**Kick-off: microphone boom stand**

Singers and instrumentalists on small stages and in rehearsal rooms need a floor stand with a boom that holds a hand microphone in front of them. They set it up and strike it themselves, in poor light, and carry it in a van. We plan 50,000 a year.

**Use**
- Microphone height: anywhere from 1.0 m (seated player) to 1.7 m (tall singer), at least 450 mm out from the upright at every height.
- Microphones: bodies of 25 to 32 mm diameter, up to 350 g, with a 6 mm cable that must be kept tidy along the stand.
- The boom must end in the standard 5/8"-27 male thread, with at least 8 mm usable, so that customers can fit their own accessories in place of our clip.

**Loads**
- It stays upright on a level floor with a 350 g microphone 600 mm from the upright, whichever way the boom points.
- The boom does not droop with that microphone at full reach.
- The height does not slip when somebody leans on the top of the upright with 100 N.
- No control needs more than 50 N from the hand.

**Size and mass**
- Feet within a floor circle of 850 mm.
- Packs into a bag 1.2 m long and 200 mm across, without tools and without loose pieces.
- No more than 3.6 kg.

**Life**
- About 1,500 set-ups, indoors, with damp rooms, sweat and knocks in transport.

**Maker**
The maker produces tubular metal goods and moulded fittings. It buys tube in stock sizes only. Assembly is by hand at benches with small presses, so no step may depend on a skilled fitter.

# The design

**What a long boom does to the floor**

I start with tipping, because it sets the base. A 350 g microphone is only 3.4 N, but it hangs far out. My boom will also slide in its clamp, which can put the microphone 745 mm from the mast, well past the 600 mm asked. With the boom's own weight that makes about 3.8 N m, and I size the pivot for 4.

A round plate is the simplest base. The bag admits one of 200 mm, so it tips about an edge 100 mm from the mast. At the mass limit, 3.95 kg with the microphone, it resists 3.95 × 9.81 × 0.1 = 3.9 N m, which is the verge of falling. Three folding legs do better. Their feet touch the floor 370 mm from the mast, so the tipping line between two feet is 185 mm out. A 3.2 kg stand then resists 3.55 × 9.81 × 0.185 = 6.4 N m. The feet reach a circle of 756 mm.

I consider stays from each leg to a sliding ring, but the legs don't need them. With 100 N on the mast and the boom over one leg, that foot carries about 52 N. The leg is a 19 × 1 mm steel tube, and it bears on the hub wall about 18 mm beyond its pivot. The bending there is 52 N × 0.323 m = 17 N m, or 70 MPa in S355. The lever does put nearly 1,000 N on the stop, so a nylon plug backs the tube there, and the M5 screw works in double shear.

The hub is die-cast zinc, which puts weight low down. One cheek of each leg slot hangs free from the dome, and the leg screw draws it in like a jaw. A disc spring under the screw's head puts about 350 N on the new pads and follows them, with less force, as they wear, so a leg should still stay where it is put after 1,500 set-ups.

**Height that packs into 1.2 m**

A single mast that goes into the bag with the boom's tail above it puts the pivot no higher than about 1.1 m. Even with the boom right forward, the clip then reaches only 1.64 m at 450 mm out. Three tubes would pack shorter than we need and add another clamp. Two tubes are enough: 25 × 1 mm outside and 19 × 1.2 mm inside, with 627 mm of stroke. The pivot runs from 983 to 1,610 mm, and 86 mm stays engaged at the top. Under 4 N m the extended inner tube bends only about 1.5 mm at its top, besides the play in its guides.

To pack, the hub slides up the mast, the legs fold down against it and the boom hangs alongside. The length is 929 mm of mast to the pivot plus 159 mm of boom tail above it, 1,088 mm in all.

For the height lock, a screw bearing straight on the tube would be cheapest to make, but its tip would cut the coat and dent the wall. I put a curved nylon shoe between them, with a steel disc for the turning tip. The M6 screw runs in a square nut in a moulded collar. Hub, mast and boom use the same knob, nut and disc. At 1.5 N m, a hard twist, the screw gives 1.5 / (0.2 × 0.006) = 1,250 N, and friction on shoe and bore holds 2 × 0.2 × 1,250 = 500 N.

The boom is built the same way from 16 × 1 and 10 × 1.2 mm tubes. At full reach the inner one carries 4.2 N at 0.44 m, about 1.9 N m at the collar, which is 29 MPa.

**One handle for tilt and reach**

Separate locks for the boom's slide and its tilt would let the user free one at a time, at the price of a second handle to find in the dark. I choose one bolt through a split cradle, 29.5 mm above the pivot and 12.5 mm below the boom. It closes the upper ends of the halves on the tube and the lower ends on two rubber friction discs, with a zinc tongue between them. By leverage the discs get 12.5/42, or 0.3 of the pull; I count on a quarter.

The T-handle's bar slides, so a ball can stand 40 mm from the bolt. With 30 N there, the torque is 1.2 N m and the bolt pulls 1,000 N. The discs hold 2 × 0.6 × 250 N × 0.017 m = 5.1 N m, enough for the 4. A longer bar, with the ball at 68 mm, would hold 8.7 N m, but about 55 N on it would make a cradle with 4.1 mm cheeks yield. So I keep the bar short, at 54 mm, and make the cheeks 6.6 mm thick. The two cradle halves are the same aluminium casting. A zinc counterweight on the boom's tail takes about 0.4 N m off the microphone's side when the tube's tail is 271 mm behind the pivot, and less as the boom slides forward.

The tongue and the microphone clip both screw on 5/8"-27 studs, each jammed by a knurled ring. Ten millimetres of thread stand free above the ring. The clip is an open polyurethane sleeve whose bore, 23.5 mm at its widest, grips even a 25 mm body. Three acetal clips carry the cable.

**Making 50,000**

- Tubes are stock sizes, sawn, drilled in a jig and powder coated. The coat adds 0.12 mm to a diameter, so the guides in the collars and the hub's bush have 0.5 mm of play on the bare tube. The outer mast is flared at its foot, and the inner tubes are crimped on their studs.
- Hub, tongue, counterweight and cradle are die cast, with draft. The hub's leg slots are milled parallel afterwards, because the clamped pads need flat faces.
- Collars, shoes, stops, plugs, bush, mast foot, feet and clips are moulded, and the knobs are moulded round their screws. The collars' nut slots open at the rear of the boss, and a hot punch closes them behind the nut.
- Studs and the handle's bar are cold headed, and the bar is hardened. Rings, balls, the barrel nut and the clip's insert are turned. The friction discs are blanked from rubber sheet, the pressure discs from steel.
- Bought: screws, nuts, the cup square bolt, its washer, the disc springs and the counterweight's spring pin.

**Order of assembly**

Legs get their plugs and feet, then go into the hub, and the nut for the hub's knob is dropped into its pocket. Bush, shoe and disc go on the outer mast, which passes into the hub. The mast foot follows from below, and the tube is flared under it; then the hub's knob goes in. The inner mast, already crimped on its stud, takes the collar and the two half shells of its stop. It enters the outer tube, which shuts the shells in. Then come shoe, disc, nut and knob. Lock ring and tongue follow. The boom is built the same way, once its counterweight is pinned on, and laid between the cradle halves with the discs, the bolt being already in the rear half. Washer, handle, second lock ring, microphone clip and cable clips finish it. The joints are pressed, snapped, staked, crimped or screwed; shoes and half shells are simply trapped.

**Check against the brief**

- Height and reach: met. At 450 mm out, the clip's hinge can stand anywhere from 0.68 to 1.91 m, even without sliding the boom forward.
- Microphones: the sleeve is tight on a 25 mm body and opens to 32 mm with about 5% strain. Grip is to be tested.
- Cable: a 6 mm cable snaps through a 5.4 mm mouth. Retention is to be tested.
- Thread: met, 10 mm.
- Upright: met, 3.8 N m against 6.4 with the boom right out between two legs. The margin is small; I estimate that a lean of 5 degrees tips it there. A leg should point under a long boom. Nobody can count on that on a dark stage, but a level floor doesn't need it; the instructions must give it for stages that slope.
- Droop: met by calculation at the pivot, 5.1 N m against 3.8 with 30 N on the T-handle. The clip's own hinge holds by the pinch of its screw, which is to be tested.
- 100 N on the mast: met by calculation. Both the mast collar and the hub must hold by friction. With the weight above it, the hub needs about 0.4 N m on its knob, or 20 N from each of two fingers. The mast foot only stops the hub coming off when the stand is lifted; if the hub lock is left loose, the mast drops 54 mm to the floor. In poor light that can happen, so this stays open: the mast needs a catch above the hub, such as a spring button, which isn't in the model yet.
- Hand force: met by calculation, with 30 N on the T-handle and 20 N from each finger on a knob. At 50 N on the T-handle I estimate 56 MPa in the cradle against a yield of 160. Even with the short bar, 4.1 mm cheeks would yield locally at 55 × 68 / 40 = 93 N, well within a hand's strength. The 6.6 mm cheeks make the cradle about 1.5 times as strong in bending, so I expect it to yield at about 140 N. A strong hand may still pull that hard and ruin the clamp that holds the boom up. This needs a test before release, and a cradle that fails it needs more metal where it yields.
- Floor circle: met, 756 mm.
- Packed size: met, 1,088 mm long and about 155 mm across, with the boom leaning some 2 degrees to clear the hub. It takes no tools and leaves no loose pieces: half a turn by hand eases each lock, and nothing comes off.
- Mass: met, about 3.2 kg, of which the tubes are 1.6.
- 1,500 set-ups: to be tested, above all the leg pads and friction discs.
- Damp, sweat and knocks: not shown. The leg screws, disc springs, clamp bolt and spring pin are only blackened, which sweat soon rusts, so they need a zinc-flake coat. Knocks call for a drop test of the packed stand.
- No skilled fitter: not yet assured at the leg screws. The 350 N comes from squeezing the disc spring by 0.2 mm, a quarter turn, so the driver needs an angle stop.

One question remains for the buyer, who hasn't answered it yet: easing the T-handle frees tilt and slide together, so the user must hold the boom while setting either. If that won't do in poor light, the slide needs a lock of its own.

design.py (build123d, millimetres) builds the pieces and their assembly, and ends with product, the parts list, where each made piece names the folder of its shop programs. Its other words: bodies: what moves as one, the first standing still; joins: how the copies of a body hold; joints: a tree, each at 0 in the pose drawn; after: joints that move first; holds_by: the pair that keeps a setting, or hand, or load; lifted: off the floor for this move; stops: copies that meet at the end of a range; order: each copy with the way it comes from, and how far; show: about six seconds of the product at work; carries: the load of its use; yearly: how many are made in a year; spec: the ratings, loads, sizes and flows of such a product. Part 1 of 2:

FILE: design.py
"""Tripod microphone stand with a telescoping mast and a telescoping boom."""
from math import cos, degrees, radians, sin, tan

from build123d import *

UP, DOWN = (Align.CENTER, Align.CENTER, Align.MIN), (Align.CENTER, Align.CENTER, Align.MAX)
RADIAL = Rot(0, 90, 0)
DRAFT, CAST_DRAFT, CHEEK_DRAFT = 0.7, 1.5, 1
TUBE_WALL, INNER_WALL = 1, 1.2  # the inner tubes take the shoes' pressure
PRESS = 0.08  # interference on the bare diameter; a knurl stands 0.3 over its size and is drawn smooth
SLIP = 0.15  # between a moulding and the bare face that it lies on
SEAT = 5.5  # the length of a moulded seat that has no draft
SADDLE = 0.1  # a clamp's curve is this much wider than its tube, so that it bears in the middle
PLAY = 0.5  # round a powder-coated tube that slides

# Legs
LEG_D, LEG_L, LEG_TAIL, LEG_SLOPE, LEG_PIVOT_R = 19, 355, 6.5, 12, 28
LEG_TURNS = (0, 120, 240)
LEG_HOLE, LEG_COUNTERBORE, LEG_SCREW_L = 5.2, 10.5, 35
ROOT_L, ROOT_FLOOR, ROOT_WALL, PAD_R, PAD_H, PAD_RELIEF = 30, 2.5, 2.5, 10, 15.3, 11
LEG_WASHER, LEG_WASHER_H = (5.2, 10, 0.5), 0.55  # disc spring DIN 2093 A10, 0.75 high when free: 350 N as fitted
FOOT_D, FOOT_MOUTH_D, FOOT_L, FOOT_FLOOR, FOOT_EDGE = 30, 25, 39, 7, 4
FOOT_END = LEG_L - LEG_TAIL + FOOT_FLOOR
HUB_Z = (FOOT_END - FOOT_EDGE) * sin(radians(LEG_SLOPE)) + (FOOT_D / 2 - FOOT_EDGE) * cos(radians(LEG_SLOPE)) + FOOT_EDGE

# Hub, from the level of the leg screws; a row is height, mean radius and the swell of its three lobes
HUB_BOTTOM, HUB_WAIST, HUB_TOP = -17, 8, 60
HUB_SKIRT = [(HUB_BOTTOM, 43, 4.2), (HUB_WAIST, 44, 4.2)]
HUB_DOME = [HUB_SKIRT[1], (21, 39.8, 4), (34, 34.3, 3.5), (47, 27.8, 2.6), (HUB_TOP, 21, 1)]
ROOM_SKIRT = [(HUB_BOTTOM, 40.7, 4.2), (HUB_WAIST, 40.2, 4.2)]
ROOM_DOME = [ROOM_SKIRT[1], (22, 36.4, 3.9), (37, 29.9, 3.2), (53, 21.8, 1.5)]
SLOT_W, SLOT_TOP, SLOT_CUTTER, SLOT_STOCK, CHEEK_OUT, HUB_GATE_X = 22.5, 11, 6, 0.55, 13.75, 40
JAW_W, JAW_TOP, NUT_RIB, NUT_RIB_H = 18, 32, 2.2, 4.3
BUSH_D, BUSH_L, BUSH_FLANGE_D, BUSH_FLANGE = 31, 27, 36, 2.5
HUB_LEAD, BUSH_TAPER, BARB, BARB_D, BARB_HOLE_TO = 1.5, 0.6, 0.6, 6, 16.5
HUB_KNOB_Z, HUB_KNOB_TURN, HUB_SHOE_W, HUB_SHOE_BACK, HUB_SHOE_CUP, HUB_NUT_R = 47, 95, 10, 16.5, 3, 20.5
HUB_SEAT_Z = HUB_TOP - BUSH_L

# Mast
MAST_D, MAST_L, INNER_MAST_D, INNER_MAST_L = 25, 845, 19, 735
MAST_FOOT_D, MAST_FOOT_L = 29.5, 16
FLARE, FLARE_Z = 1.75, 1  # the outer mast's end is widened at 45 degrees
MAST_STOP_L, BOOM_STOP_L, STOP_BAND, STOP_PLAY, STOP_RELIEF = 70, 55, 12, 0.4, 0.3
PEG_D, PEG_L, PEGS_AT = 5, 2, (7, 27)
MAST_Z = HUB_Z + HUB_BOTTOM - MAST_FOOT_L - FLARE_Z
MAST_TOP, MAST_KNOB_TURN = 1171, 70

# Collars, from the axis of the knob: diameter, bore between the ribs, length behind and ahead, both tubes
MAST_COLLAR = dict(d=32, bore=26.4, behind=25, ahead=27, outer=MAST_D, inner=INNER_MAST_D)
BOOM_D, INNER_BOOM_D = 16, 10
BOOM_COLLAR = dict(d=26.5, bore=19, behind=22, ahead=24, outer=BOOM_D, inner=INNER_BOOM_D)
BAND_W, BAND_RISE, COLLAR_LIP, TUBE_PAST = 24, 0.6, 3, 12
BOSS_W, NUT_WALL, NUT_BACK, NUT_LUG, RIB_RELIEF = 16, 2.9, 1, 1.2, 0.22
COLLAR_BOSS_W, COLLAR_NUT_WALL = 19, 4.4  # the nut pulls on nylon here, and on zinc in the hub
SHOE_D, SHOE_HOLE, SHOE_KEY, SHOE_TRAVEL, PRESSURE_T = 8, 8.2, 1.2, 1.3, 1.5
SHOE_FLAT = 0.6  # room for the stub of the gate on a collar's shoe
KNOB_D, KNOB_NECK_D, KNOB_BASE, KNOB_WAIST, KNOB_TOP, KNOB_SCREW_L = 20, 13, -4, -1.5, 6.5, 20
M6_HOLE = 6.6
M6_NUT = (6, 10, 5)  # DIN 557 square nut: thread, width, height
M5_FLATS = 8  # ISO 7040 nylon-insert nut

# Studs: the 5/8"-27 UNS microphone thread; 10 turns are in the socket and 6 in the lock ring
MIC_D, MIC_PITCH, MIC_DRILL = 15.88, 0.941, 14.95
STUD_D, STUD_NECK_D = 15.8, 15.17  # major diameter and rolling blank of class 2A, with room for the plating
STUD_FLANGE_D, STUD_FLANGE, STUD_THREAD_FROM, STUD_TOP = 19, 2, 3.4, 20
STUD_SHANK, STUD_PLAY, WAIST, CRIMP = 18, 0.2, (7, 10.5), 0.5
RING_D, RING_RIM, RING_NECK_D, RING_T, RING_Z = 27, 2.5, 20, 6, 4

# Pivot
TILT, BOOM_RISE, BOLT_RISE = 16, 42, 29.5
TONGUE_D, TONGUE_BORE, TONGUE_T, NECK_T = 40, 28, 14, 11
TONGUE_DROP, NECK_W, SOCKET_D, SOCKET_L = 52, 13, 21, 17
SOCKET_TAP, SOCKET_DRILL = 13.5, 15
DISC_T, DISC_SQUEEZE, DISC_BORE = 2, 0.3, 28.5
CRADLE_L, CRADLE_HALF, CRADLE_TOP, CRADLE_UNDER, CHEEK_R, SWEEP_R = 100, 15.3, 57, 31, 24, 25
CRADLE_WALL, CRADLE_GAP, BOLT_L = 3, 0.6, 40  # the cradle is split along the boom
BOLT_BOSS_R, CROSS_RIB, MIDDLE_RIB, BOSS_FILLET, SWING_FILLET = 7, 3, 4, 2, 4.5
BOSS_TAPER, BOSS_TAIL, RIB_FILLET = 25, 9, 3  # the bolt's boss blends into its ribs
NECK_FILLET = SWING_FILLET - 1  # the tongue's neck clears the cradle's fillets at both stops
CHEEK_FLOOR = TONGUE_T / 2 + DISC_T - DISC_SQUEEZE
WASHER_T = 1.6
BARREL_D, BARREL_L, BAR_AT, BAR_HOLE = 13, 22, 16.5, 5.5
BARREL_TAP, BARREL_DRILL = 9.5, 11.5
BAR_D, BAR_L, BAR_SHIFT, BALL_D = 5, 54, 10, 10  # short, to spare the cradle
BALL_HOLE, BALL_GRIP, BALL_DRILL, BALL_FACE, BALL_FLAT = 4.95, 5.5, 6, 3.8, 4.8

# Boom, from the middle of the cradle toward the counterweight
BOOM_KNOB_AT, BOOM_TIP, BOOM_L, INNER_BOOM_L, BOOM_KNOB_TURN = -140, -261, 423, 420, 85
WEIGHT_D, WEIGHT_L, WEIGHT_TAPER, WEIGHT_DROP = 24, 98, 1, 7.5
WEIGHT_SEAT, WEIGHT_BORE = 45, 16.3  # slides over the coated tube
PIN_D, PIN_L, PIN_AT = 3, 12, 7  # ISO 8752 spring pin, from the tail of the outer boom

# Microphone clip, for bodies of 25 to 32 mm
BASE_D, BASE_FLANGE_D, BASE_FLANGE, BASE_L, CLIP_PIVOT, EAR_R, FORK_HALF = 23, 28, 5, 16, 27.5, 10.5, 8
INSERT_D, INSERT_L, LUG_T, FORK_GAP, CLIP_HOLE, CLIP_SCREW_L, NUT_POCKET = 19, 12, 6, 5.8, 5.2, 20, 2.7
HOLDER_RISE, HOLDER_REAR, HOLDER_FRONT, HOLDER_CHIN, HOLDER_SWEEP = 35, -3, 46, 20, 50
HOLDER_DS = (30, 34)
HOLDER_BORES, HOLDER_MOUTH, HOLDER_LEAD, HOLDER_FLARE = (21.5, 23.5), 17, 2, 25

# Cable clips, for a 6 mm cable
CLIP_W, CLIP_WALL, CLIP_REACH, CLIP_GRIP, CABLE_D = 11, 1.6, 11.5, 0.4, 6
CLIP_OPENING, CLIP_JAW, CLIP_MOUTH = 80, 1.4, 5.4  # the ring holds on harder than the jaws hold the cable
LOWER_CLIP_Z, UPPER_CLIP_Z, BOOM_CLIP_AT = 497, 1162, 143


def slope(angle):
    return tan(radians(angle))


def turned(points):
    """Revolves an outline of (radius, height) points about Z."""
    with BuildPart() as body:
        with BuildSketch(Plane.XZ):
            Polygon(*points, align=None)
        revolve(axis=Axis.Z)
    return body.part


def lobed(rows):
    """A loft through three-lobed sections."""
    with BuildPart() as body:
        for z, r, swell in rows:
            with BuildSketch(Plane.XY.offset(z)):
                with BuildLine():
                    Spline([Vector(r + swell * cos(radians(3 * a)), 0).rotate(Axis.Z, a) for a in range(60, 420, 20)], periodic=True)
                make_face()
        loft()
    return body.part


def wedge(half, lean, start, end):
    """A wall along X, as high as the hub, whose half width grows upward by lean."""
    with BuildPart() as body:
        with BuildSketch(Plane.YZ.offset(start)):
            low, high = HUB_BOTTOM - 1, HUB_TOP
            Polygon((-half - lean * low, low), (half + lean * low, low), (half + lean * high, high), (-half - lean * high, high), align=None)
        extrude(amount=end - start)
    return body.part


def nut_slot(depth, lean, behind=0):
    """A square M6 nut that stands on YZ goes in from -Z; the slot may run on behind it."""
    _, width, height = M6_NUT
    with BuildPart() as slot:
        with BuildSketch(Plane.XY.offset(width / 2 + 0.1)), Locations(((height - behind) / 2, 0)):
            Rectangle(height + behind + 0.05, width + 0.2)
        extrude(amount=-width / 2 - depth, taper=-lean)
    return slot.part


def hub_cheeks(gap):
    """The two walls beside a leg. One is stiff and holds the nut; the other hangs from the dome alone, and the screw draws it in like a jaw."""
    spread = -HUB_BOTTOM * slope(CHEEK_DRAFT)
    with BuildPart() as cheeks:
        add(wedge(CHEEK_OUT, slope(CHEEK_DRAFT), 0, 60))
        with BuildSketch(Plane.XY.offset(HUB_BOTTOM)), Locations((LEG_PIVOT_R, -CHEEK_OUT)), GridLocations(M5_FLATS + 0.15 + NUT_RIB, 0, 2, 1):
            Rectangle(NUT_RIB - 2 * spread, 2 * (NUT_RIB_H - spread))  # the nut's flats lie between these ribs
        with BuildSketch(Plane.XY.offset(M5_FLATS / 2 / cos(radians(30)) + 0.05)), Locations((LEG_PIVOT_R, -CHEEK_OUT)):
            Rectangle(NUT_RIB - 2 * spread, 2 * (NUT_RIB_H - 1))  # pushed up to this one, it is in line with the screw
        extrude(amount=HUB_TOP - HUB_BOTTOM, taper=-CHEEK_DRAFT)
        add(gap, mode=Mode.SUBTRACT)
        with BuildSketch(Plane.XY.offset(JAW_TOP)), Locations((LEG_PIVOT_R, CHEEK_OUT)), GridLocations(JAW_W + 30, 0, 2, 1):
            Rectangle(30, 10)
        extrude(amount=HUB_BOTTOM - JAW_TOP - 2, taper=-CHEEK_DRAFT, mode=Mode.SUBTRACT)
    return cheeks.part


def make_hub_casting():
    bore, sleeve, boss = (MAST_D + PLAY) / 2, BUSH_D / 2 + 3, HUB_NUT_R + M6_NUT[2] + NUT_WALL
    gap = wedge(SLOT_W / 2 - SLOT_STOCK, -slope(CHEEK_DRAFT), 0, 60)
    cheeks = hub_cheeks(gap)
    with BuildPart() as room:
        add(lobed(ROOM_SKIRT))
        add(lobed(ROOM_DOME))
        add(turned([(0, HUB_BOTTOM), (bore + 2.6, HUB_BOTTOM), (bore + 3.9, HUB_SEAT_Z - 8), (sleeve - 0.6, HUB_SEAT_Z - 3), (sleeve + 0.3, HUB_TOP), (0, HUB_TOP)]), mode=Mode.SUBTRACT)
        with PolarLocations(0, 3):
            add(cheeks, mode=Mode.SUBTRACT)
        with BuildSketch(Plane.XY.offset(HUB_KNOB_Z - M6_NUT[1] / 2 - 2.2)):  # the boss of the knob's nut
            Rectangle(boss, BOSS_W, HUB_KNOB_TURN, align=(Align.MIN, Align.CENTER))
        extrude(amount=HUB_TOP / 2, taper=-CAST_DRAFT, mode=Mode.SUBTRACT)
    with BuildPart() as arch:  # its crown is the leg's stop, and is curved to the tube
        with BuildSketch(Plane(Pos(LEG_PIVOT_R, 0, 0) * Rot(0, 90 + LEG_SLOPE, 0))):
            with BuildLine():
                ease = PLAY / 2 + SADDLE
                crown = CenterArc((ease, 0), LEG_D / 2 + ease, 94, 172)
                Polyline(crown @ 1, crown @ 1 + (crown % 1) * 40, crown @ 0 - (crown % 0) * 40, crown @ 0)
            make_face()
        extrude(amount=30)
        add(gap, mode=Mode.INTERSECT)
    with BuildPart() as hub:
        add(lobed(HUB_SKIRT))
        add(lobed(HUB_DOME))
        fillet(hub.edges().group_by(Axis.Z)[-1], 2)
        with BuildSketch(Plane.XY.offset(HUB_TOP)):  # the boss rises through the dome behind the mast
            RectangleRounded(boss, BOSS_W, 2, HUB_KNOB_TURN, align=(Align.MIN, Align.CENTER))
        extrude(amount=HUB_KNOB_Z - HUB_TOP - 5, taper=-CAST_DRAFT)
        with Locations((-HUB_GATE_X, 0, HUB_WAIST)):  # the gate's pad
            Box(2, 21, 2.4, align=(Align.MIN, Align.CENTER, Align.MAX))
        add(room.part, mode=Mode.SUBTRACT)
        with PolarLocations(0, 3):
            add(arch.part, mode=Mode.SUBTRACT)
        add(turned([(0, HUB_BOTTOM), (bore + 0.4, HUB_BOTTOM), (bore, HUB_BOTTOM + HUB_LEAD), (bore + 1.3, HUB_SEAT_Z),
                    (BUSH_D / 2 - BUSH_TAPER, HUB_SEAT_Z), (BUSH_D / 2, HUB_TOP), (0, HUB_TOP)]), mode=Mode.SUBTRACT)
        with Locations(Pos(0, 0, HUB_KNOB_Z) * Rot(0, 0, HUB_KNOB_TURN) * Pos(HUB_NUT_R, 0, 0) * Rot(180, 0, 0)):
            add(nut_slot(HUB_TOP - HUB_KNOB_Z + 1, 1.2, HUB_NUT_R), mode=Mode.SUBTRACT)  # for shoe and nut
    return hub.part


def make_hub():
    with BuildPart() as hub:
        add(make_hub_casting())
        with BuildSketch(Plane.XY.offset(HUB_BOTTOM)), PolarLocations(LEG_PIVOT_R, 3), GridLocations(0, SLOT_W - SLOT_CUTTER, 1, 2):
            SlotCenterToCenter(2 * PAD_R, SLOT_CUTTER)  # the cheeks are milled parallel
        extrude(amount=SLOT_TOP - HUB_BOTTOM, mode=Mode.SUBTRACT)
        for turn in LEG_TURNS:
            with Locations(Rot(0, 0, turn) * Pos(LEG_PIVOT_R, CHEEK_OUT + 1.5, 0) * Rot(-90, 0, 0)):
                Cylinder(LEG_COUNTERBORE / 2, 20, align=UP, mode=Mode.SUBTRACT)
                Cylinder(LEG_HOLE / 2, 2 * CHEEK_OUT + 3, align=DOWN, mode=Mode.SUBTRACT)
        with Locations(Pos(0, 0, HUB_KNOB_Z) * Rot(0, 0, HUB_KNOB_TURN) * Pos(40, 0, 0) * Rot(0, -90, 0)):
            add(drilled(M6_HOLE, 40 + BARB_HOLE_TO), mode=Mode.SUBTRACT)  # for the hub knob and, across the bore, the bush's barb
    return hub.part


def bush_window():
    """Holds the shoe."""
    with BuildPart() as window:
        with BuildSketch(Plane.YZ.offset(MAST_D / 4)), Locations((0, HUB_KNOB_Z - HUB_TOP)):
            Rectangle(HUB_SHOE_W + 0.3, HUB_SHOE_W + 0.3)
        extrude(amount=40)
    return window.part


def make_hub_bush():
    bore, r, z, nut = (MAST_D + PLAY) / 2, (BUSH_D - SLIP) / 2, HUB_KNOB_Z - HUB_TOP, HUB_NUT_R + M6_NUT[2]
    tip = BUSH_D / 2 + BUSH_TAPER * z / BUSH_L + BARB
    with BuildPart() as barb:  # snaps into the hub, on an arm between two slits
        add(turned([(r - 1.3, z - BARB_D / 2 - 2), (tip, z + 1), (tip, z + BARB_D), (r - 1.3, z + BARB_D)]))
        with Locations(Pos(0, 0, z) * Rot(0, -90, 0)):
            Cylinder(BARB_D / 2, BUSH_D, align=UP, mode=Mode.INTERSECT)
    with BuildPart() as bush:
        add(turned([(0, -BUSH_L), (r - BUSH_TAPER, -BUSH_L), (r, 0), (BUSH_FLANGE_D / 2, 0), (BUSH_FLANGE_D / 2 - 0.1, BUSH_FLANGE), (0, BUSH_FLANGE)]))
        fillet(bush.edges().group_by(Axis.Z)[-1], 1.5)
        with BuildSketch():  # this ear closes the hub's pocket
            RectangleRounded(nut + 1.5, BOSS_W - 3, 2, align=(Align.MIN, Align.CENTER))
        extrude(amount=BUSH_FLANGE, taper=2)
        with BuildSketch(), GridLocations(0, M6_NUT[1] - 1.4, 1, 2):  # its ribs key the bush and hold the nut down
            Rectangle(nut, 1.6, align=(Align.MIN, Align.CENTER))
        extrude(amount=z + M6_NUT[1] / 2 + 0.3, taper=DRAFT)
        add(turned([(0, -BUSH_L), (bore + 0.4, -BUSH_L), (bore, BUSH_FLANGE), (0, BUSH_FLANGE)]), mode=Mode.SUBTRACT)
        add(bush_window(), mode=Mode.SUBTRACT)
        add(barb.part)
        with BuildSketch(Plane.YZ), Locations((0, -BUSH_L)), GridLocations(BARB_D + 4, 0, 2, 1):
            Trapezoid(2.4, BUSH_L - 1, 90 - DRAFT, align=(Align.CENTER, Align.MIN))
        extrude(amount=-BUSH_D, mode=Mode.SUBTRACT)
    return bush.part


def make_hub_shoe():
    """Curved to the mast; the pressure disc lies in its cup."""
    with BuildPart() as shoe:
        with BuildSketch(Plane.YZ.offset(HUB_SHOE_BACK + HUB_SHOE_CUP)):
            Rectangle(HUB_SHOE_W, HUB_SHOE_W)
        extrude(amount=-MAST_D / 2, taper=DRAFT)
        with Locations((-SADDLE, 0, 0)):
            Cylinder(MAST_D / 2 + SADDLE, MAST_D, mode=Mode.SUBTRACT)
        with Locations(Pos(HUB_SHOE_BACK, 0, 0) * RADIAL):
            Cylinder(SHOE_HOLE / 2, HUB_SHOE_CUP, align=UP, mode=Mode.SUBTRACT)
    return shoe.part


def make_pressure_disc():
    """Takes the turning tip of a knob's screw and spreads its force over the shoe."""
    with BuildPart() as disc:
        Cylinder(SHOE_D / 2, PRESSURE_T, align=UP)
    return disc.part


def tube(d, length, wall=TUBE_WALL):
    with BuildPart() as body:
        with BuildSketch():
            Circle(d / 2)
            Circle(d / 2 - wall, mode=Mode.SUBTRACT)
        extrude(amount=length)
    return body.part


def make_leg():
    with BuildPart() as leg:
        add(tube(LEG_D, LEG_L))
        with Locations(Pos(0, 0, LEG_TAIL) * Rot(90, 0, 0)):
            Cylinder(LEG_HOLE / 2, 2 * LEG_D, mode=Mode.SUBTRACT)
    return leg.part


def make_leg_root():
    """A plug that backs the tube as far as the leg's stop, and two flat pads outside it that the hub's cheeks clamp. The screw passes through all."""
    r, saddle, half, top = (LEG_D - SLIP) / 2 - TUBE_WALL, LEG_D / 2 + 0.02, SLOT_W / 2 - 0.02, LEG_TAIL + PAD_R
    with BuildPart() as root:
        with BuildSketch(Plane.XZ):
            with Locations((0, LEG_TAIL)):
                Circle(PAD_R)
            with Locations((0, -ROOT_FLOOR)):
                Trapezoid(PAD_H, ROOT_L, 90 - DRAFT, align=(Align.CENTER, Align.MIN), mode=Mode.INTERSECT)
        extrude(amount=half, both=True)
        add(turned([(0, 0), (saddle, 0), (saddle + top * slope(DRAFT), top), (0, top)]), mode=Mode.SUBTRACT)
        add(turned([(0, -1.5), (r - 0.1, -1.5), (r, 0), (r - ROOT_L * slope(DRAFT), ROOT_L), (r - ROOT_WALL, ROOT_L), (r - ROOT_WALL - 0.4, 0), (0, 0)]))
        with Locations(Pos(0, 0, LEG_TAIL) * Rot(90, 0, 0)):
            Cylinder(LEG_HOLE / 2, SLOT_W, mode=Mode.SUBTRACT)
            with Locations((0, 0, half), (0, 0, -half)):  # only the rim of a pad rubs
                Cylinder(PAD_RELIEF / 2, 0.6, mode=Mode.SUBTRACT)
    return root.part


def make_leg_washer():
    """Under the screw's head, it keeps the clamp on the leg as the pads wear."""
    bore, d, t = LEG_WASHER
    return turned([(bore / 2, LEG_WASHER_H - t), (d / 2, 0), (d / 2, t), (bore / 2, LEG_WASHER_H)])


def make_foot():
    r, mouth, bore = FOOT_D / 2, FOOT_MOUTH_D / 2, LEG_D / 2 - 0.3
    with BuildPart() as foot:
        with BuildSketch(Plane.XZ):
            with BuildLine():
                Polyline((r, -14), (r, 0), (9, 0), (8.5, -0.8), (0, -0.8), (0, -FOOT_FLOOR), (bore, -FOOT_FLOOR), (bore, -FOOT_L), (mouth, -FOOT_L), (mouth + 0.3, 5 - FOOT_L))
                TangentArc((r, -14), (mouth + 0.3, 5 - FOOT_L), tangent=(0, -1))
            make_face()
        revolve(axis=Axis.Z)
        fillet(foot.edges().group_by(Axis.Z)[-1].sort_by(SortBy.RADIUS)[-1], FOOT_EDGE)
        fillet(foot.edges().group_by(Axis.Z)[0].sort_by(SortBy.RADIUS)[-1], 1)
    return foot.part


def outer_tube(d, length):
    """The shoe passes through the hole near its end, and keys the collar."""
    with BuildPart() as body:
        add(tube(d, length))
        with Locations(Pos(0, 0, length - TUBE_PAST) * Rot(0, 90, 0)):
            Cylinder(SHOE_HOLE / 2, d, align=UP, mode=Mode.SUBTRACT)
    return body.part

def make_outer_mast():
    """Its lower end is flared under the mast foot, and can never pass the hub."""
    r, knee = MAST_D / 2, FLARE_Z + FLARE
    with BuildPart() as mast:
        add(outer_tube(MAST_D, MAST_L))
        Cylinder(r, knee, align=UP, mode=Mode.SUBTRACT)
        add(turned([(r - TUBE_WALL, knee), (r - TUBE_WALL, knee - 0.4), (r + FLARE - 0.7, FLARE_Z - 0.7), (r + FLARE, FLARE_Z), (r, knee)]))
    return mast.part


def make_outer_boom():
    with BuildPart() as boom:
        add(outer_tube(BOOM_D, BOOM_L))
        with Locations(Pos(0, 0, PIN_AT) * Rot(-90, 0, 0)):
            Cylinder(PIN_D / 2, BOOM_D, align=UP, mode=Mode.SUBTRACT)  # for the counterweight's pin
    return boom.part

def inner_blank(d, length):
    """The pegs of the stop go into the holes at its tail."""
    with BuildPart() as body:
        add(tube(d, length, INNER_WALL))
        with Locations([Pos(0, 0, z) * Rot(90, 0, 0) for z in PEGS_AT]):
            Cylinder(PEG_D / 2, 2 * d, mode=Mode.SUBTRACT)
    return body.part


def inner_tube(d, length):
    """Its upper end is crimped into the waist of the stud's knurled shank."""
    low, high = length - WAIST[1], length - WAIST[0]
    outside = [(d / 2, low), (d / 2 - CRIMP, low + CRIMP), (d / 2 - CRIMP, high - CRIMP), (d / 2, high)]
    with BuildPart() as body:
        add(inner_blank(d, length))
        add(turned(outside), mode=Mode.SUBTRACT)
        add(turned([(r - INNER_WALL, z) for r, z in outside]))
    return body.part


def make_inner_mast():
    return inner_tube(INNER_MAST_D, INNER_MAST_L)


def make_inner_boom():
    return inner_tube(INNER_BOOM_D, INNER_BOOM_L)


def make_mast_foot():
    """A tough ring between the mast's flare and the hub, which lands on it."""
    r, seat, lean = MAST_FOOT_D / 2, (MAST_D - PRESS) / 2, slope(DRAFT)
    return turned([(MAST_D / 2 + FLARE - 0.3, 0.3), (r, 0.3), (r - lean * MAST_FOOT_L, MAST_FOOT_L), (seat, MAST_FOOT_L), (seat, MAST_FOOT_L - SEAT), (MAST_D / 2 + 0.1, FLARE - 0.1)])


def stop(outer, inner, length):
    """One of two half shells, pegged to the inner tube's tail and shut in by the outer tube. Only its band runs in the bore; its far end meets the shoe."""
    r, band = (inner + SLIP) / 2, (outer - STOP_PLAY) / 2 - TUBE_WALL
    with BuildPart() as shell:
        add(turned([(r, 0), (band - 0.6, 0), (band, 1.5), (band, STOP_BAND), (band - STOP_RELIEF, STOP_BAND + 1), (band - STOP_RELIEF, length), (r, length)]))
        split(bisect_by=Plane.XZ.offset(-0.4), keep=Keep.BOTTOM)
        with Locations([Pos(0, r + 0.5, z) * Rot(90, 0, 0) for z in PEGS_AT]):
            add(turned([(0, 0), (PEG_D / 2 - 0.1, 0), (PEG_D / 2 - 0.1, PEG_L + 0.5), (PEG_D / 2 - 0.5, PEG_L + 1), (0, PEG_L + 1)]))
    return shell.part


def make_mast_stop():
    return stop(MAST_D, INNER_MAST_D, MAST_STOP_L)


def make_boom_stop():
    return stop(BOOM_D, INNER_BOOM_D, BOOM_STOP_L)


def shoe_passage(tube_d):
    """A collar's hole for shoe and screw, with the shoe's keyway."""
    with BuildPart() as passage:
        with BuildSketch(Plane.YZ.offset(tube_d / 2)):
            Circle(SHOE_HOLE / 2)
            Rectangle(SHOE_KEY + 0.7, SHOE_HOLE / 2 + SHOE_KEY, align=(Align.CENTER, Align.MAX))
        extrude(amount=50)
    return passage.part


def collar_guide(inner, ahead):
    """The bore for the inner tube is narrowest on the ribs, close to the shoe."""
    r = (inner + PLAY) / 2
    return turned([(0, TUBE_PAST), (r, TUBE_PAST), (r + slope(DRAFT) * (ahead - TUBE_PAST), ahead), (0, ahead)])


def shoe_back(outer):
    return outer / 2 + SHOE_TRAVEL + SHOE_KEY


def nut_at(outer):
    return shoe_back(outer) + PRESSURE_T + NUT_BACK


def collar_moulding(d, bore, behind, ahead, outer, inner):
    r, lean, lip, seat = d / 2, slope(DRAFT), ahead - COLLAR_LIP, (outer - PRESS) / 2
    band, edge = r + BAND_RISE, BAND_W / 2
    with BuildPart() as rib:  # grips the outer tube at both ends of the socket (0.2 tight on its coat), is its shoulder and backs the inner tube
        add(turned([(seat + 0.5, -behind), (r, -behind), (r, lip), (inner / 2, lip), (inner / 2, TUBE_PAST), (seat, TUBE_PAST), (seat, TUBE_PAST - SEAT),
                    (seat + RIB_RELIEF, SEAT + 3 - behind), (seat, SEAT + 1 - behind), (seat, 1.5 - behind)]))
        with BuildSketch(Plane.YZ), Locations((0, -behind)):
            Trapezoid(2, behind + lip, 90 + DRAFT, align=(Align.CENTER, Align.MIN))
        extrude(amount=r, mode=Mode.INTERSECT)
    with BuildPart() as room:
        add(turned([(0, -behind), (bore / 2 + lean * behind, -behind), (bore / 2 - lean * lip, lip), (0, lip)]))
        with PolarLocations(0, 6, 30):
            add(rib.part, mode=Mode.SUBTRACT)
    with BuildPart() as body:
        add(turned([(0, -behind), (r - lean * (behind - edge), -behind), (r, -edge - 0.6), (band - lean * edge, -edge), (band, 0),
                    (band - lean * edge, edge), (r, edge + 0.6), (r - lean * (ahead - edge), ahead), (0, ahead)]))
        fillet(body.edges().group_by(Axis.Z)[-1] + body.edges().group_by(Axis.Z)[0], 1)
        with BuildSketch():
            RectangleRounded(nut_at(outer) + M6_NUT[2] + COLLAR_NUT_WALL, COLLAR_BOSS_W, 2, align=(Align.MIN, Align.CENTER))
        extrude(amount=COLLAR_BOSS_W / 2, both=True, taper=1)
        add(room.part, mode=Mode.SUBTRACT)
        add(collar_guide(inner, ahead), mode=Mode.SUBTRACT)
        add(shoe_passage(inner), mode=Mode.SUBTRACT)
        with Locations((nut_at(outer), 0, 0)):
            add(nut_slot(behind + 1, DRAFT), mode=Mode.SUBTRACT)
    return body.part


def collar(**sizes):
    """With the nut in, a hot punch pushes both sides of its slot in under it."""
    nut, (_, width, height) = nut_at(sizes["outer"]), M6_NUT
    with BuildPart() as body:
        add(collar_moulding(**sizes))
        with BuildSketch(Plane.XY.offset(-COLLAR_BOSS_W / 2)), Locations((nut + height / 2, 0)):
            Rectangle(height - 2, COLLAR_BOSS_W + 1)
            Rectangle(height, COLLAR_BOSS_W - 2 * NUT_LUG - 0.2, mode=Mode.SUBTRACT)
        extrude(amount=COLLAR_NUT_WALL - 0.1, mode=Mode.SUBTRACT)
        with BuildSketch(Plane.XY.offset(-COLLAR_BOSS_W / 2)), Locations((nut + height / 2, 0)):
            Rectangle(height - 2, width + 1)
            Rectangle(height, width + 0.5 - 2 * NUT_LUG, mode=Mode.SUBTRACT)
        extrude(amount=COLLAR_NUT_WALL - 0.1)
    return body.part


def make_mast_collar():
    return collar(**MAST_COLLAR)


def make_boom_collar():
    return collar(**BOOM_COLLAR)


def shoe(outer, inner):
    """Curved to the inner tube; the pressure disc lies on its back, and its key stays clear of the outer tube."""
    with BuildPart() as body:
        Cone(SHOE_D / 2 - 0.15, SHOE_D / 2, shoe_back(outer), align=UP)
        with Locations((0, 0, -SADDLE)):
            Cylinder(inner / 2 + SADDLE, 2 * SHOE_D, rotation=(0, 90, 0), mode=Mode.SUBTRACT)
        with Locations(Pos(SHOE_FLAT - SHOE_D / 2, 0, shoe_back(outer)) * Rot(0, -DRAFT, 0)):
            Box(SHOE_D, SHOE_D, 2 * outer, align=(Align.MAX, Align.CENTER, Align.CENTER), mode=Mode.SUBTRACT)
        with Locations((0, 0, shoe_back(outer))):
            Box(SHOE_D / 2 + SHOE_KEY, SHOE_KEY + 0.5, SHOE_KEY, align=(Align.MIN, Align.CENTER, Align.MAX))
    return body.part


def make_mast_shoe():
    return shoe(MAST_D, INNER_MAST_D)


def make_boom_shoe():
    return shoe(BOOM_D, INNER_BOOM_D)


def make_knob():
    with BuildPart() as knob:
        add(turned([(0, KNOB_BASE), (KNOB_NECK_D / 2 - 0.2, KNOB_BASE), (KNOB_NECK_D / 2, KNOB_WAIST), (KNOB_D / 2, KNOB_WAIST), (KNOB_D / 2 - 0.3, KNOB_TOP), (0, KNOB_TOP)]))
        fillet(knob.edges().group_by(Axis.Z)[-1], 1.5)
        with Locations((0, 0, KNOB_WAIST)), PolarLocations(KNOB_D / 2 + 0.8, 18, 10):
            Cone(1.3, 1.7, KNOB_TOP - KNOB_WAIST, align=UP, mode=Mode.SUBTRACT)
        add(make_knob_screw(), mode=Mode.SUBTRACT)
    return knob.part


def stud_outline(tube_d, thread_d=STUD_D):
    """The shank slips into the tube's raw bore."""
    shank, flange, neck, r = (tube_d - STUD_PLAY) / 2 - INNER_WALL, STUD_FLANGE_D / 2, STUD_NECK_D / 2, thread_d / 2
    return [(0, -STUD_SHANK), (shank - 0.5, -STUD_SHANK), (shank, 1.5 - STUD_SHANK), (shank, 0), (flange, 0), (flange, STUD_FLANGE),
            (neck, STUD_FLANGE), (neck, STUD_THREAD_FROM), (r, STUD_THREAD_FROM), (r, STUD_TOP - 0.5), (r - 0.5, STUD_TOP), (0, STUD_TOP)]


def waist_d(tube_d):
    return tube_d - 2 * (INNER_WALL + CRIMP)


def stud(tube_d):
    with BuildPart() as body:
        add(turned(stud_outline(tube_d)))
        with Locations((0, 0, -WAIST[1])):  # the waist
            add(make_washer(waist_d(tube_d), tube_d, WAIST[1] - WAIST[0]), mode=Mode.SUBTRACT)
    return body.part


def make_mast_stud():
    return stud(INNER_MAST_D)


def make_tip_stud():
    return stud(INNER_BOOM_D)


def make_lock_ring():
    with BuildPart() as ring:  # its knurled rim is drawn smooth
        Cylinder(RING_D / 2, RING_RIM, align=UP)
        Cylinder(RING_NECK_D / 2, RING_T, align=UP)
        chamfer(ring.edges().filter_by(GeomType.CIRCLE).sort_by_distance((0, 0, RING_RIM))[1:], 0.4)
        fillet(ring.edges().filter_by(GeomType.CIRCLE).sort_by_distance((0, 0, RING_RIM))[0], 0.4)
        Hole(MIC_D / 2)
    return ring.part


def drilled(d, depth, finished_d=0, finished_depth=0):
    """A blind hole along +Z, with the drill's point; it may be tapped or reamed."""
    mouth = [(finished_d / 2, 0), (finished_d / 2, finished_depth)] if finished_d else []
    return turned([(0, 0), *mouth, (d / 2, finished_depth), (d / 2, depth), (0, depth + d / 2 / slope(59))])


def tongue_core():
    """Hollows the socket and the neck."""
    r, top = MIC_DRILL / 2, TONGUE_DROP - TONGUE_BORE / 2 + 1
    return turned([(0, 0), (r - 0.3, 0), (r - 0.7, SOCKET_DRILL), (2.6, SOCKET_DRILL + 2.4), (2.2, top), (0, top)])


def make_tongue_casting():
    r, half = SOCKET_D / 2, TONGUE_T / 2
    with BuildPart() as tongue:
        with BuildSketch(Plane.XZ):
            with Locations((0, SOCKET_L - TONGUE_DROP)):
                Rectangle(NECK_W, TONGUE_DROP - SOCKET_L - TONGUE_D / 2 + 3, align=(Align.CENTER, Align.MIN))
        extrude(amount=NECK_T / 2, both=True, taper=2)
        front, _, rear = tongue.edges().filter_by(Axis.Z).group_by(Axis.Y)
        fillet(front + rear, NECK_FILLET)
        with BuildSketch(Plane.XZ):
            Circle(TONGUE_D / 2)
            Circle(TONGUE_BORE / 2, mode=Mode.SUBTRACT)
        extrude(amount=half, both=True, taper=2.5)
        with Locations((0, 0, -TONGUE_DROP)):
            add(turned([(0, 0), (r - 0.5, 0), (r, 0.5), (r, SOCKET_L), (NECK_W / 2 + 0.5, SOCKET_L + 2.5), (0, SOCKET_L + 3.5)]))
            add(tongue_core(), mode=Mode.SUBTRACT)
    return tongue.part


def make_tongue():
    with BuildPart() as tongue:
        add(make_tongue_casting())
        with Locations((0, 0, -TONGUE_DROP)):
            add(drilled(MIC_DRILL, SOCKET_DRILL, MIC_D, SOCKET_TAP), mode=Mode.SUBTRACT)
    return tongue.part


def make_friction_disc():
    with BuildPart() as disc:
        Cylinder(TONGUE_D / 2, DISC_T, align=UP)
        Hole(DISC_BORE / 2)
    return disc.part


def cradle_body(inset=0, height=CRADLE_HALF, top_r=12, edge_r=6):
    """The cradle's outline, set in by inset and drawn up from the split."""
    r, end, under, sweep = CHEEK_R - inset, CRADLE_L / 2 - inset, CRADLE_UNDER + inset, SWEEP_R + inset
    with BuildPart() as body:
        with BuildSketch(Plane.XY.offset(CRADLE_GAP)):
            with BuildLine():
                foot = RadiusArc((0, -r), (r, 0), -r)
                side = Line(foot @ 1, (r, under - sweep))
                bend = JernArc(side @ 1, (0, 1), sweep, -80)
                Polyline(bend @ 1, bend @ 1 + (bend % 1) * ((end - (bend @ 1).X) / (bend % 1).X), (end, CRADLE_TOP - inset), (0, CRADLE_TOP - inset))
                mirror(about=Plane.YZ)
            make_face()
        extrude(amount=height - CRADLE_GAP, dir=(0, 0, 1))
        draft(body.faces().filter_by(lambda f: abs(f.normal_at().Z) < 0.1), Plane.XY.offset(CRADLE_GAP), CAST_DRAFT)
        fillet(body.edges().group_by(Axis.Z)[-1].sort_by(Axis.Y)[-1], top_r)
        fillet(body.edges().group_by(Axis.Z)[-1].filter_by(lambda e: e.center().Y < under), edge_r)
    return body.part


def make_cradle_front():
    """One bolt draws the two halves, which are the same casting, onto the boom above it and onto the friction discs below it."""
    with BuildPart() as room:
        add(cradle_body(CRADLE_WALL, CHEEK_FLOOR, 8, 0.6))
        with BuildSketch(Plane.XY.offset(CRADLE_GAP)) as boss, Locations((0, BOLT_RISE)):
            Circle(BOLT_BOSS_R)
            with Locations((0, -BOLT_BOSS_R - 0.1)):  # this rib spreads the bolt's pull over the width of the cheek
                Rectangle(TONGUE_D + 4, CROSS_RIB, align=(Align.CENTER, Align.MIN))
            fillet(boss.vertices().filter_by(lambda v: abs(v.X) < BOLT_BOSS_R), RIB_FILLET)
            with Locations((0, BOLT_BOSS_R * sin(radians(BOSS_TAPER)))):
                Trapezoid(2 * BOLT_BOSS_R * cos(radians(BOSS_TAPER)), BOSS_TAIL, 90 - BOSS_TAPER, align=(Align.CENTER, Align.MIN))
        extrude(amount=CHEEK_FLOOR, taper=-CAST_DRAFT, mode=Mode.SUBTRACT)
        fillet(room.faces().sort_by(Axis.Z)[-1].inner_wires().edges(), BOSS_FILLET)
        with BuildSketch(Plane.XY.offset(CRADLE_GAP)):
            with Locations((0, BOLT_RISE)):
                Rectangle(MIDDLE_RIB, CRADLE_TOP, align=(Align.CENTER, Align.MIN))
            with GridLocations(TONGUE_D + 5, 0, 2, 1):
                Rectangle(2, CRADLE_TOP, align=(Align.CENTER, Align.MIN))
            with GridLocations(TONGUE_D + 9, 0, 2, 1):  # where these ribs run into the rim
                Rectangle(6, 21.5, align=(Align.CENTER, Align.MIN))
        extrude(amount=CHEEK_FLOOR, taper=-CAST_DRAFT, mode=Mode.SUBTRACT)
        spigot = TONGUE_BORE / 2 - 0.15
        add(turned([(spigot - 2.2, CRADLE_GAP), (spigot, CRADLE_GAP), (spigot + 0.35, CHEEK_FLOOR), (spigot - 2.4, CHEEK_FLOOR)]), mode=Mode.SUBTRACT)
    with BuildPart() as swing:  # the tongue's neck swings here, and stops at either end
        with BuildSketch(Plane.YZ), Locations((NECK_W / 2, 0)):
            RectangleRounded(CRADLE_L, NECK_T + 2, SWING_FILLET, align=(Align.MAX, Align.CENTER))
        extrude(amount=CRADLE_L / 2, both=True)
        Cylinder(TONGUE_D / 2, 2 * NECK_T, mode=Mode.SUBTRACT)
    with BuildPart() as half:
        add(cradle_body())
        add(room.part, mode=Mode.SUBTRACT)
        with Locations((0, BOOM_RISE, -SADDLE)):
            Cylinder(BOOM_D / 2 + SADDLE, CRADLE_L, rotation=(0, 90, 0), mode=Mode.SUBTRACT)
        add(swing.part, mode=Mode.SUBTRACT)
        with BuildSketch(Plane.XY.offset(CHEEK_FLOOR)), Locations((0, BOLT_RISE)):  # for the bolt's square neck
            RectangleRounded(M6_HOLE, M6_HOLE, 0.5)
        extrude(amount=CHEEK_FLOOR, both=True, taper=-2, mode=Mode.SUBTRACT)
    return half.part


def make_barrel_nut():
    with BuildPart() as barrel:
        Cylinder(BARREL_D / 2, BARREL_L, align=UP)
        chamfer(barrel.edges().filter_by(GeomType.CIRCLE), 0.6)
        add(drilled(5, BARREL_DRILL, 6, BARREL_TAP), mode=Mode.SUBTRACT)
        with Locations((0, 0, BAR_AT)):
            Cylinder(BAR_HOLE / 2, 2 * BARREL_D, rotation=(0, 90, 0), mode=Mode.SUBTRACT)
    return barrel.part


def bar_outline():
    r, end = BAR_D / 2, BAR_L / 2
    return [(0, -end), (r - 0.4, -end), (r, 0.7 - end), (r, end - 0.7), (r - 0.4, end), (0, end)]


def make_handle_bar():
    """Hardened; its knurled ends are pressed into the balls."""
    return turned(bar_outline())


def make_handle_ball():
    with BuildPart() as ball:
        with Locations((0, 0, BALL_FACE)):
            Sphere(BALL_D / 2)
        Cylinder(BALL_D, BALL_FACE + BALL_FLAT, align=UP, mode=Mode.INTERSECT)
        add(drilled(BALL_HOLE, BALL_DRILL), mode=Mode.SUBTRACT)
    return ball.part


def make_weight_casting():
    with BuildPart() as weight:
        for step in range(11):  # the top of the tail slopes down
            along = step / 10
            r, drop = WEIGHT_D / 2 - WEIGHT_TAPER * along, WEIGHT_DROP * along ** 6
            with BuildSketch(Plane.XY.offset(along * WEIGHT_L)), Locations((-drop / 2, 0)):
                Ellipse(r - drop / 2, r - drop / 5 + 0.01)
        loft()
        fillet(weight.faces().sort_by(Axis.Z)[-1].edges(), 3.5)
        fillet(weight.faces().sort_by(Axis.Z)[0].edges(), 2)
        for turn in (80, 115, -80, -115):  # two flutes along each flank
            with Locations(Rot(0, 0, turn) * Pos(WEIGHT_D / 2 + 1.3, 0, -1) * Rot(0, -0.9, 0)):
                Cylinder(1.8, WEIGHT_L + 2, align=UP, mode=Mode.SUBTRACT)
        for z, core_r, drop in ((0, WEIGHT_BORE / 2 - 0.3, 0), (WEIGHT_SEAT, WEIGHT_BORE / 2 - 1.1, 0), (WEIGHT_L - 4, 4.3, -1.6)):
            with BuildSketch(Plane.XY.offset(z)), Locations((drop, 0)):
                Circle(core_r)
        loft(ruled=True, mode=Mode.SUBTRACT)
        fillet(weight.faces().filter_by(Plane.XY).sort_by(Axis.Z)[-2].edges(), 1.5)
    return weight.part


def make_counterweight():
    with BuildPart() as weight:
        add(make_weight_casting())
        add(drilled(WEIGHT_BORE, WEIGHT_SEAT), mode=Mode.SUBTRACT)
        Cone(WEIGHT_BORE / 2 + 0.5, WEIGHT_BORE / 2 - 0.5, 1, align=UP, mode=Mode.SUBTRACT)
        with Locations(Pos(0, 0, WEIGHT_SEAT - PIN_AT) * Rot(0, -90, 0)):
            Cylinder(PIN_D / 2, WEIGHT_D, align=UP, mode=Mode.SUBTRACT)  # pinned from below
    return weight.part


def make_clip_base():
    r, flange = BASE_D / 2, BASE_FLANGE_D / 2
    with BuildPart() as base:
        add(turned([(0, 0), (flange - 0.6, 0), (flange, 0.6), (flange, BASE_FLANGE - 1), (r, BASE_FLANGE + 1), (r, BASE_L - 1), (r - 1, BASE_L), (0, BASE_L)]))
        with BuildSketch(Plane.XZ):
            with Locations((0, CLIP_PIVOT)):
                Circle(EAR_R)
                Rectangle(2 * EAR_R, CLIP_PIVOT - BASE_L + 2, align=(Align.CENTER, Align.MAX))
        ears = extrude(amount=FORK_HALF, both=True, taper=1, mode=Mode.PRIVATE)
        add(ears & Cylinder(r - 0.2, 4 * CLIP_PIVOT, mode=Mode.PRIVATE))
        with Locations((0, 0, BASE_L)):
            Box(BASE_D, FORK_GAP, CLIP_PIVOT, align=UP, mode=Mode.SUBTRACT)
        add(turned([(0, 0), (INSERT_D / 2, 0), (INSERT_D / 2, INSERT_L), (INSERT_D / 2 - 1.5, INSERT_L), (INSERT_D / 2 - 1.6, INSERT_L + 2), (0, INSERT_L + 2)]), mode=Mode.SUBTRACT)
        with Locations(Pos(0, 0, CLIP_PIVOT) * Rot(-90, 0, 0)):
            Cylinder(CLIP_HOLE / 2, BASE_D, mode=Mode.SUBTRACT)
        with BuildSketch(Plane.XZ.offset(-FORK_HALF)), Locations((0, CLIP_PIVOT)):  # the nut's pocket
            RegularPolygon(M5_FLATS / 2 + 0.1, 6, major_radius=False)
        extrude(amount=NUT_POCKET, mode=Mode.SUBTRACT)
    return base.part


def make_clip_insert():  # knurled and pressed in hot
    with BuildPart() as insert:
        Cylinder((INSERT_D + PRESS) / 2, INSERT_L, align=UP)
        chamfer(insert.edges().filter_by(GeomType.CIRCLE), 0.3)
        Hole(MIC_D / 2)
    return insert.part


def holder_room():
    """The tapered bore, which pinches the thinnest microphone from end to end, with a lead-in in front and flared lips above."""
    with BuildPart() as room:
        for z, bore in zip((-EAR_R, HOLDER_FRONT), HOLDER_BORES):
            lip, throat = (bore - HOLDER_BORES[1] + HOLDER_MOUTH) / 2, bore / 2 - 2
            flare = lip + (bore - throat) * slope(HOLDER_FLARE)
            with BuildSketch(Plane.XY.offset(z)), Locations((HOLDER_RISE, 0)):
                Circle(bore / 2)
                Polygon((0, -lip), (throat, -lip), (bore, -flare), (bore, flare), (throat, lip), (0, lip), align=None)
        loft(ruled=True)
        with Locations((HOLDER_RISE, 0, HOLDER_FRONT)):
            Cone(HOLDER_BORES[1] / 2 - 0.5, HOLDER_BORES[1] / 2 + HOLDER_LEAD, 2 * HOLDER_LEAD, align=DOWN)
    return room.part

def make_clip_holder():
    lug, neck = EAR_R - 0.5, EAR_R + 2.5
    with BuildPart() as holder:
        for z, d in zip((-EAR_R, HOLDER_FRONT), HOLDER_DS):  # seen from the end, the sleeve flows into its lug
            r, rise = d / 2, HOLDER_RISE - neck
            flank = (rise ** 2 + LUG_T ** 2 / 4 - r ** 2) / (2 * r - LUG_T)
            waist = Vector(HOLDER_RISE, 0) + Vector(-rise, LUG_T / 2 + flank).normalized() * r
            with BuildSketch(Plane.XY.offset(z)):
                with BuildLine():
                    Polyline((-EAR_R, 0), (-EAR_R, LUG_T / 2), (neck, LUG_T / 2))
                    TangentArc((neck, LUG_T / 2), waist, tangent=(1, 0))
                    RadiusArc(waist, (HOLDER_RISE + r, 0), r)
                    mirror(about=Plane.XZ)
                make_face()
        loft(ruled=True)
        with BuildSketch(Plane.XZ):  # seen from the side
            with BuildLine():
                eye = CenterArc((0, 0), lug, 120, 170)
                rear = Spline(eye @ 1, (HOLDER_RISE, HOLDER_REAR), tangents=(eye % 1, (1, 0)))
                front = RadiusArc(eye @ 0, (HOLDER_CHIN, HOLDER_FRONT + 1), -HOLDER_SWEEP)
                Polyline(rear @ 1, (2 * HOLDER_RISE, HOLDER_REAR), (2 * HOLDER_RISE, HOLDER_FRONT + 1), front @ 1)
            make_face()
            Circle(CLIP_HOLE / 2, mode=Mode.SUBTRACT)
        extrude(amount=HOLDER_RISE, both=True, mode=Mode.INTERSECT)
        add(holder_room(), mode=Mode.SUBTRACT)
    return holder.part

def cable_clip(tube_d):
    r, lip, opening = (tube_d - CLIP_GRIP) / 2, CLIP_MOUTH / 2, tube_d * slope(CLIP_OPENING / 2)
    cable, end = r + CLIP_WALL + 0.2 + CABLE_D / 2, r + CLIP_REACH
    with BuildPart() as clip:
        with BuildSketch():
            Circle(r + CLIP_WALL)
            RectangleRounded(end, CABLE_D + 2 * CLIP_JAW, 0.4, align=(Align.MIN, Align.CENTER))
            Circle(r, mode=Mode.SUBTRACT)
            Polygon((0, 0), (-tube_d, opening), (-tube_d, -opening), align=None, mode=Mode.SUBTRACT)
            with Locations((cable + 0.5, 0)):
                SlotOverall(CABLE_D + 1, CABLE_D, mode=Mode.SUBTRACT)
            Polygon((cable, -lip), (end - 1.6, -lip), (end, -lip - 0.8), (end, lip + 0.8), (end - 1.6, lip), (cable, lip), align=None, mode=Mode.SUBTRACT)
        extrude(amount=CLIP_W / 2, both=True, taper=DRAFT)
    return clip.part


def make_lower_cable_clip():
    return cable_clip(MAST_D)


def make_upper_cable_clip():
    return cable_clip(INNER_MAST_D)


def make_boom_cable_clip():
    return cable_clip(BOOM_D)


def hexagon(across, height):
    with BuildPart() as body:
        with BuildSketch():
            RegularPolygon(across / 2, 6, major_radius=False)
        extrude(amount=height)
    return body.part


def make_knob_screw():
    with BuildPart() as bolt:
        add(hexagon(10, 4))
        add(turned([(0, 0), (0, -KNOB_SCREW_L), (2.4, -KNOB_SCREW_L), (3, 0.6 - KNOB_SCREW_L), (3, 0)]))
    return bolt.part


def make_clamp_bolt():  # DIN 603 cup head with a square neck
    with BuildPart() as bolt:
        add(turned([(0, -BOLT_L), (2.4, -BOLT_L), (3, 0.6 - BOLT_L), (3, 0), (0, 0)]))
        Box(6.2, 6.2, 4, align=DOWN)
        with BuildSketch(Plane.XZ):
            with BuildLine():
                Polyline((0, 3.6), (0, 0), (8, 0), (8, 0.6))
                TangentArc((0, 3.6), (8, 0.6), tangent=(1, 0))
            make_face()
        revolve(axis=Axis.Z)
    return bolt.part


def make_leg_screw():
    with BuildPart() as screw:
        add(turned([(0, -LEG_SCREW_L), (2.5, -LEG_SCREW_L), (2.5, 0), (4.25, 0), (4.25, 4.5), (3.85, 5), (0, 5)]))
        with Locations((0, 0, 2.25)):
            add(hexagon(4, 3), mode=Mode.SUBTRACT)
    return screw.part


def make_clip_screw():
    with BuildPart() as screw:
        add(turned([(0, -CLIP_SCREW_L), (2.5, -CLIP_SCREW_L), (2.5, 0), (4.75, 0), (4.75, 3.7), (0, 3.7)]))
        fillet(screw.edges().group_by(Axis.Z)[-1], 2)
        with Locations((0, 0, 3.7)), PolarLocations(0, 2, angular_range=180):
            Box(4.6, 1, 4, mode=Mode.SUBTRACT)
    return screw.part


def make_lock_nut():
    with BuildPart() as nut:
        add(hexagon(M5_FLATS, 4.7))
        add(turned([(0, 4.7), (3.75, 4.7), (3.2, 6.2), (0, 6.2)]))
        Hole(2.5)
    return nut.part


def make_boom_pin():  # its slit is left out
    return tube(PIN_D + 0.05, PIN_L, 0.6)


def make_square_nut(d, width, height):
    with BuildPart() as nut:
        Box(width, width, height, align=UP)
        Hole(d / 2)
    return nut.part


def make_washer(bore, d, thickness):
    return turned([(bore / 2, 0), (d / 2, 0), (d / 2, thickness), (bore / 2, thickness)])


# Places
HUB = Pos(0, 0, HUB_Z)
PIVOTS = [HUB * Rot(0, 0, turn) * Pos(LEG_PIVOT_R, 0, 0) for turn in LEG_TURNS]
LEGS = [pivot * Rot(0, 90 + LEG_SLOPE, 0) * Pos(0, 0, -LEG_TAIL) for pivot in PIVOTS]
HUB_LOCK = HUB * Pos(0, 0, HUB_KNOB_Z) * Rot(0, 0, HUB_KNOB_TURN)
MAST_LOCK = Pos(0, 0, MAST_Z + MAST_L - TUBE_PAST) * Rot(0, 0, MAST_KNOB_TURN)
TOP = Pos(0, 0, MAST_TOP)
HEAD = TOP * Pos(0, 0, RING_Z + RING_T + TONGUE_DROP)
CRADLE = HEAD * Rot(0, TILT, 0)
FRONT, REAR = CRADLE * Rot(90, 0, 0), CRADLE * Rot(0, 0, 180) * Rot(90, 0, 0)
BARREL = FRONT * Pos(0, BOLT_RISE, CRADLE_HALF + WASHER_T) * Rot(0, 0, TILT)
BAR = BARREL * Pos(BAR_SHIFT, 0, BAR_AT) * RADIAL
BOOM = CRADLE * Pos(0, 0, BOOM_RISE) * Rot(0, -90, 0)
BOOM_LOCK = BOOM * Pos(0, 0, -BOOM_KNOB_AT) * Rot(0, 0, BOOM_KNOB_TURN)
TIP = BOOM * Pos(0, 0, -BOOM_TIP)
BASE = TIP * Pos(0, 0, RING_Z + RING_T)
HOLDER = BASE * Pos(0, 0, CLIP_PIVOT)
MAST_TAIL, INNER_MAST_TAIL = MAST_LOCK * Pos(0, 0, TUBE_PAST - MAST_L), TOP * Pos(0, 0, -INNER_MAST_L)
BOOM_TAIL, INNER_BOOM_TAIL = BOOM_LOCK * Pos(0, 0, TUBE_PAST - BOOM_L), TIP * Pos(0, 0, -INNER_BOOM_L)
BOOM_PIN = BOOM_TAIL * Pos(0, (WEIGHT_D - WEIGHT_TAPER) / 2 - PIN_L, PIN_AT) * Rot(-90, 0, 0)
PRESSURE_DISCS = [lock * RADIAL * Pos(0, 0, r) for lock, r in ((HUB_LOCK, HUB_SHOE_BACK), (MAST_LOCK, shoe_back(MAST_D)), (BOOM_LOCK, shoe_back(BOOM_D)))]
KNOBS = HUB_KNOB, MAST_KNOB, BOOM_KNOB = [place * Pos(0, 0, PRESSURE_T + KNOB_SCREW_L) for place in PRESSURE_DISCS]
LEG_WASHERS = [pivot * Pos(0, CHEEK_OUT + 0.08, 0) * Rot(-90, 0, 0) for pivot in PIVOTS]

if __name__ == "__main__":
    leg, root, foot, leg_screw, leg_washer = make_leg(), make_leg_root(), make_foot(), make_leg_screw(), make_leg_washer()
    knob, knob_screw, knob_nut = make_knob(), make_knob_screw(), make_square_nut(*M6_NUT)
    ring, disc, ball, lock_nut = make_lock_ring(), make_friction_disc(), make_handle_ball(), make_lock_nut()
    pressure_disc, mast_stop, boom_stop, cradle = make_pressure_disc(), make_mast_stop(), make_boom_stop(), make_cradle_front()
    assembly = Compound(children=[
        HUB * make_hub(),  # Hub-1
        HUB * Pos(0, 0, HUB_TOP) * Rot(0, 0, HUB_KNOB_TURN) * make_hub_bush(),  # Hub bush-1
        HUB_LOCK * make_hub_shoe(),  # Hub shoe-1
        HUB_LOCK * RADIAL * Pos(0, 0, HUB_NUT_R) * knob_nut,  # Knob nut-1
        *[place * pressure_disc for place in PRESSURE_DISCS],  # Pressure disc
        *[place * knob for place in KNOBS],  # Knob
        *[place * knob_screw for place in KNOBS],  # Knob screw
        *[place * leg for place in LEGS],  # Leg
        *[place * root for place in LEGS],  # Leg root
        *[place * Pos(0, 0, LEG_L + FOOT_FLOOR) * foot for place in LEGS],  # Foot
        *[place * leg_washer for place in LEG_WASHERS],  # Leg washer
        *[place * Pos(0, 0, LEG_WASHER_H) * leg_screw for place in LEG_WASHERS],  # Leg screw
        *[place * Pos(0, -CHEEK_OUT - 0.07, 0) * Rot(90, 0, 30) * lock_nut for place in PIVOTS],  # Lock nut
        MAST_TAIL * make_outer_mast(),  # Outer mast-1
        MAST_TAIL * Pos(0, 0, FLARE_Z) * make_mast_foot(),  # Mast foot-1
        Pos(0, 0, LOWER_CLIP_Z) * make_lower_cable_clip(),  # Lower cable clip-1
        MAST_LOCK * make_mast_collar(),  # Mast collar-1
        MAST_LOCK * RADIAL * make_mast_shoe(),  # Mast shoe-1
        MAST_LOCK * RADIAL * Pos(0, 0, nut_at(MAST_D)) * knob_nut,  # Knob nut-2
        INNER_MAST_TAIL * make_inner_mast(),  # Inner mast-1
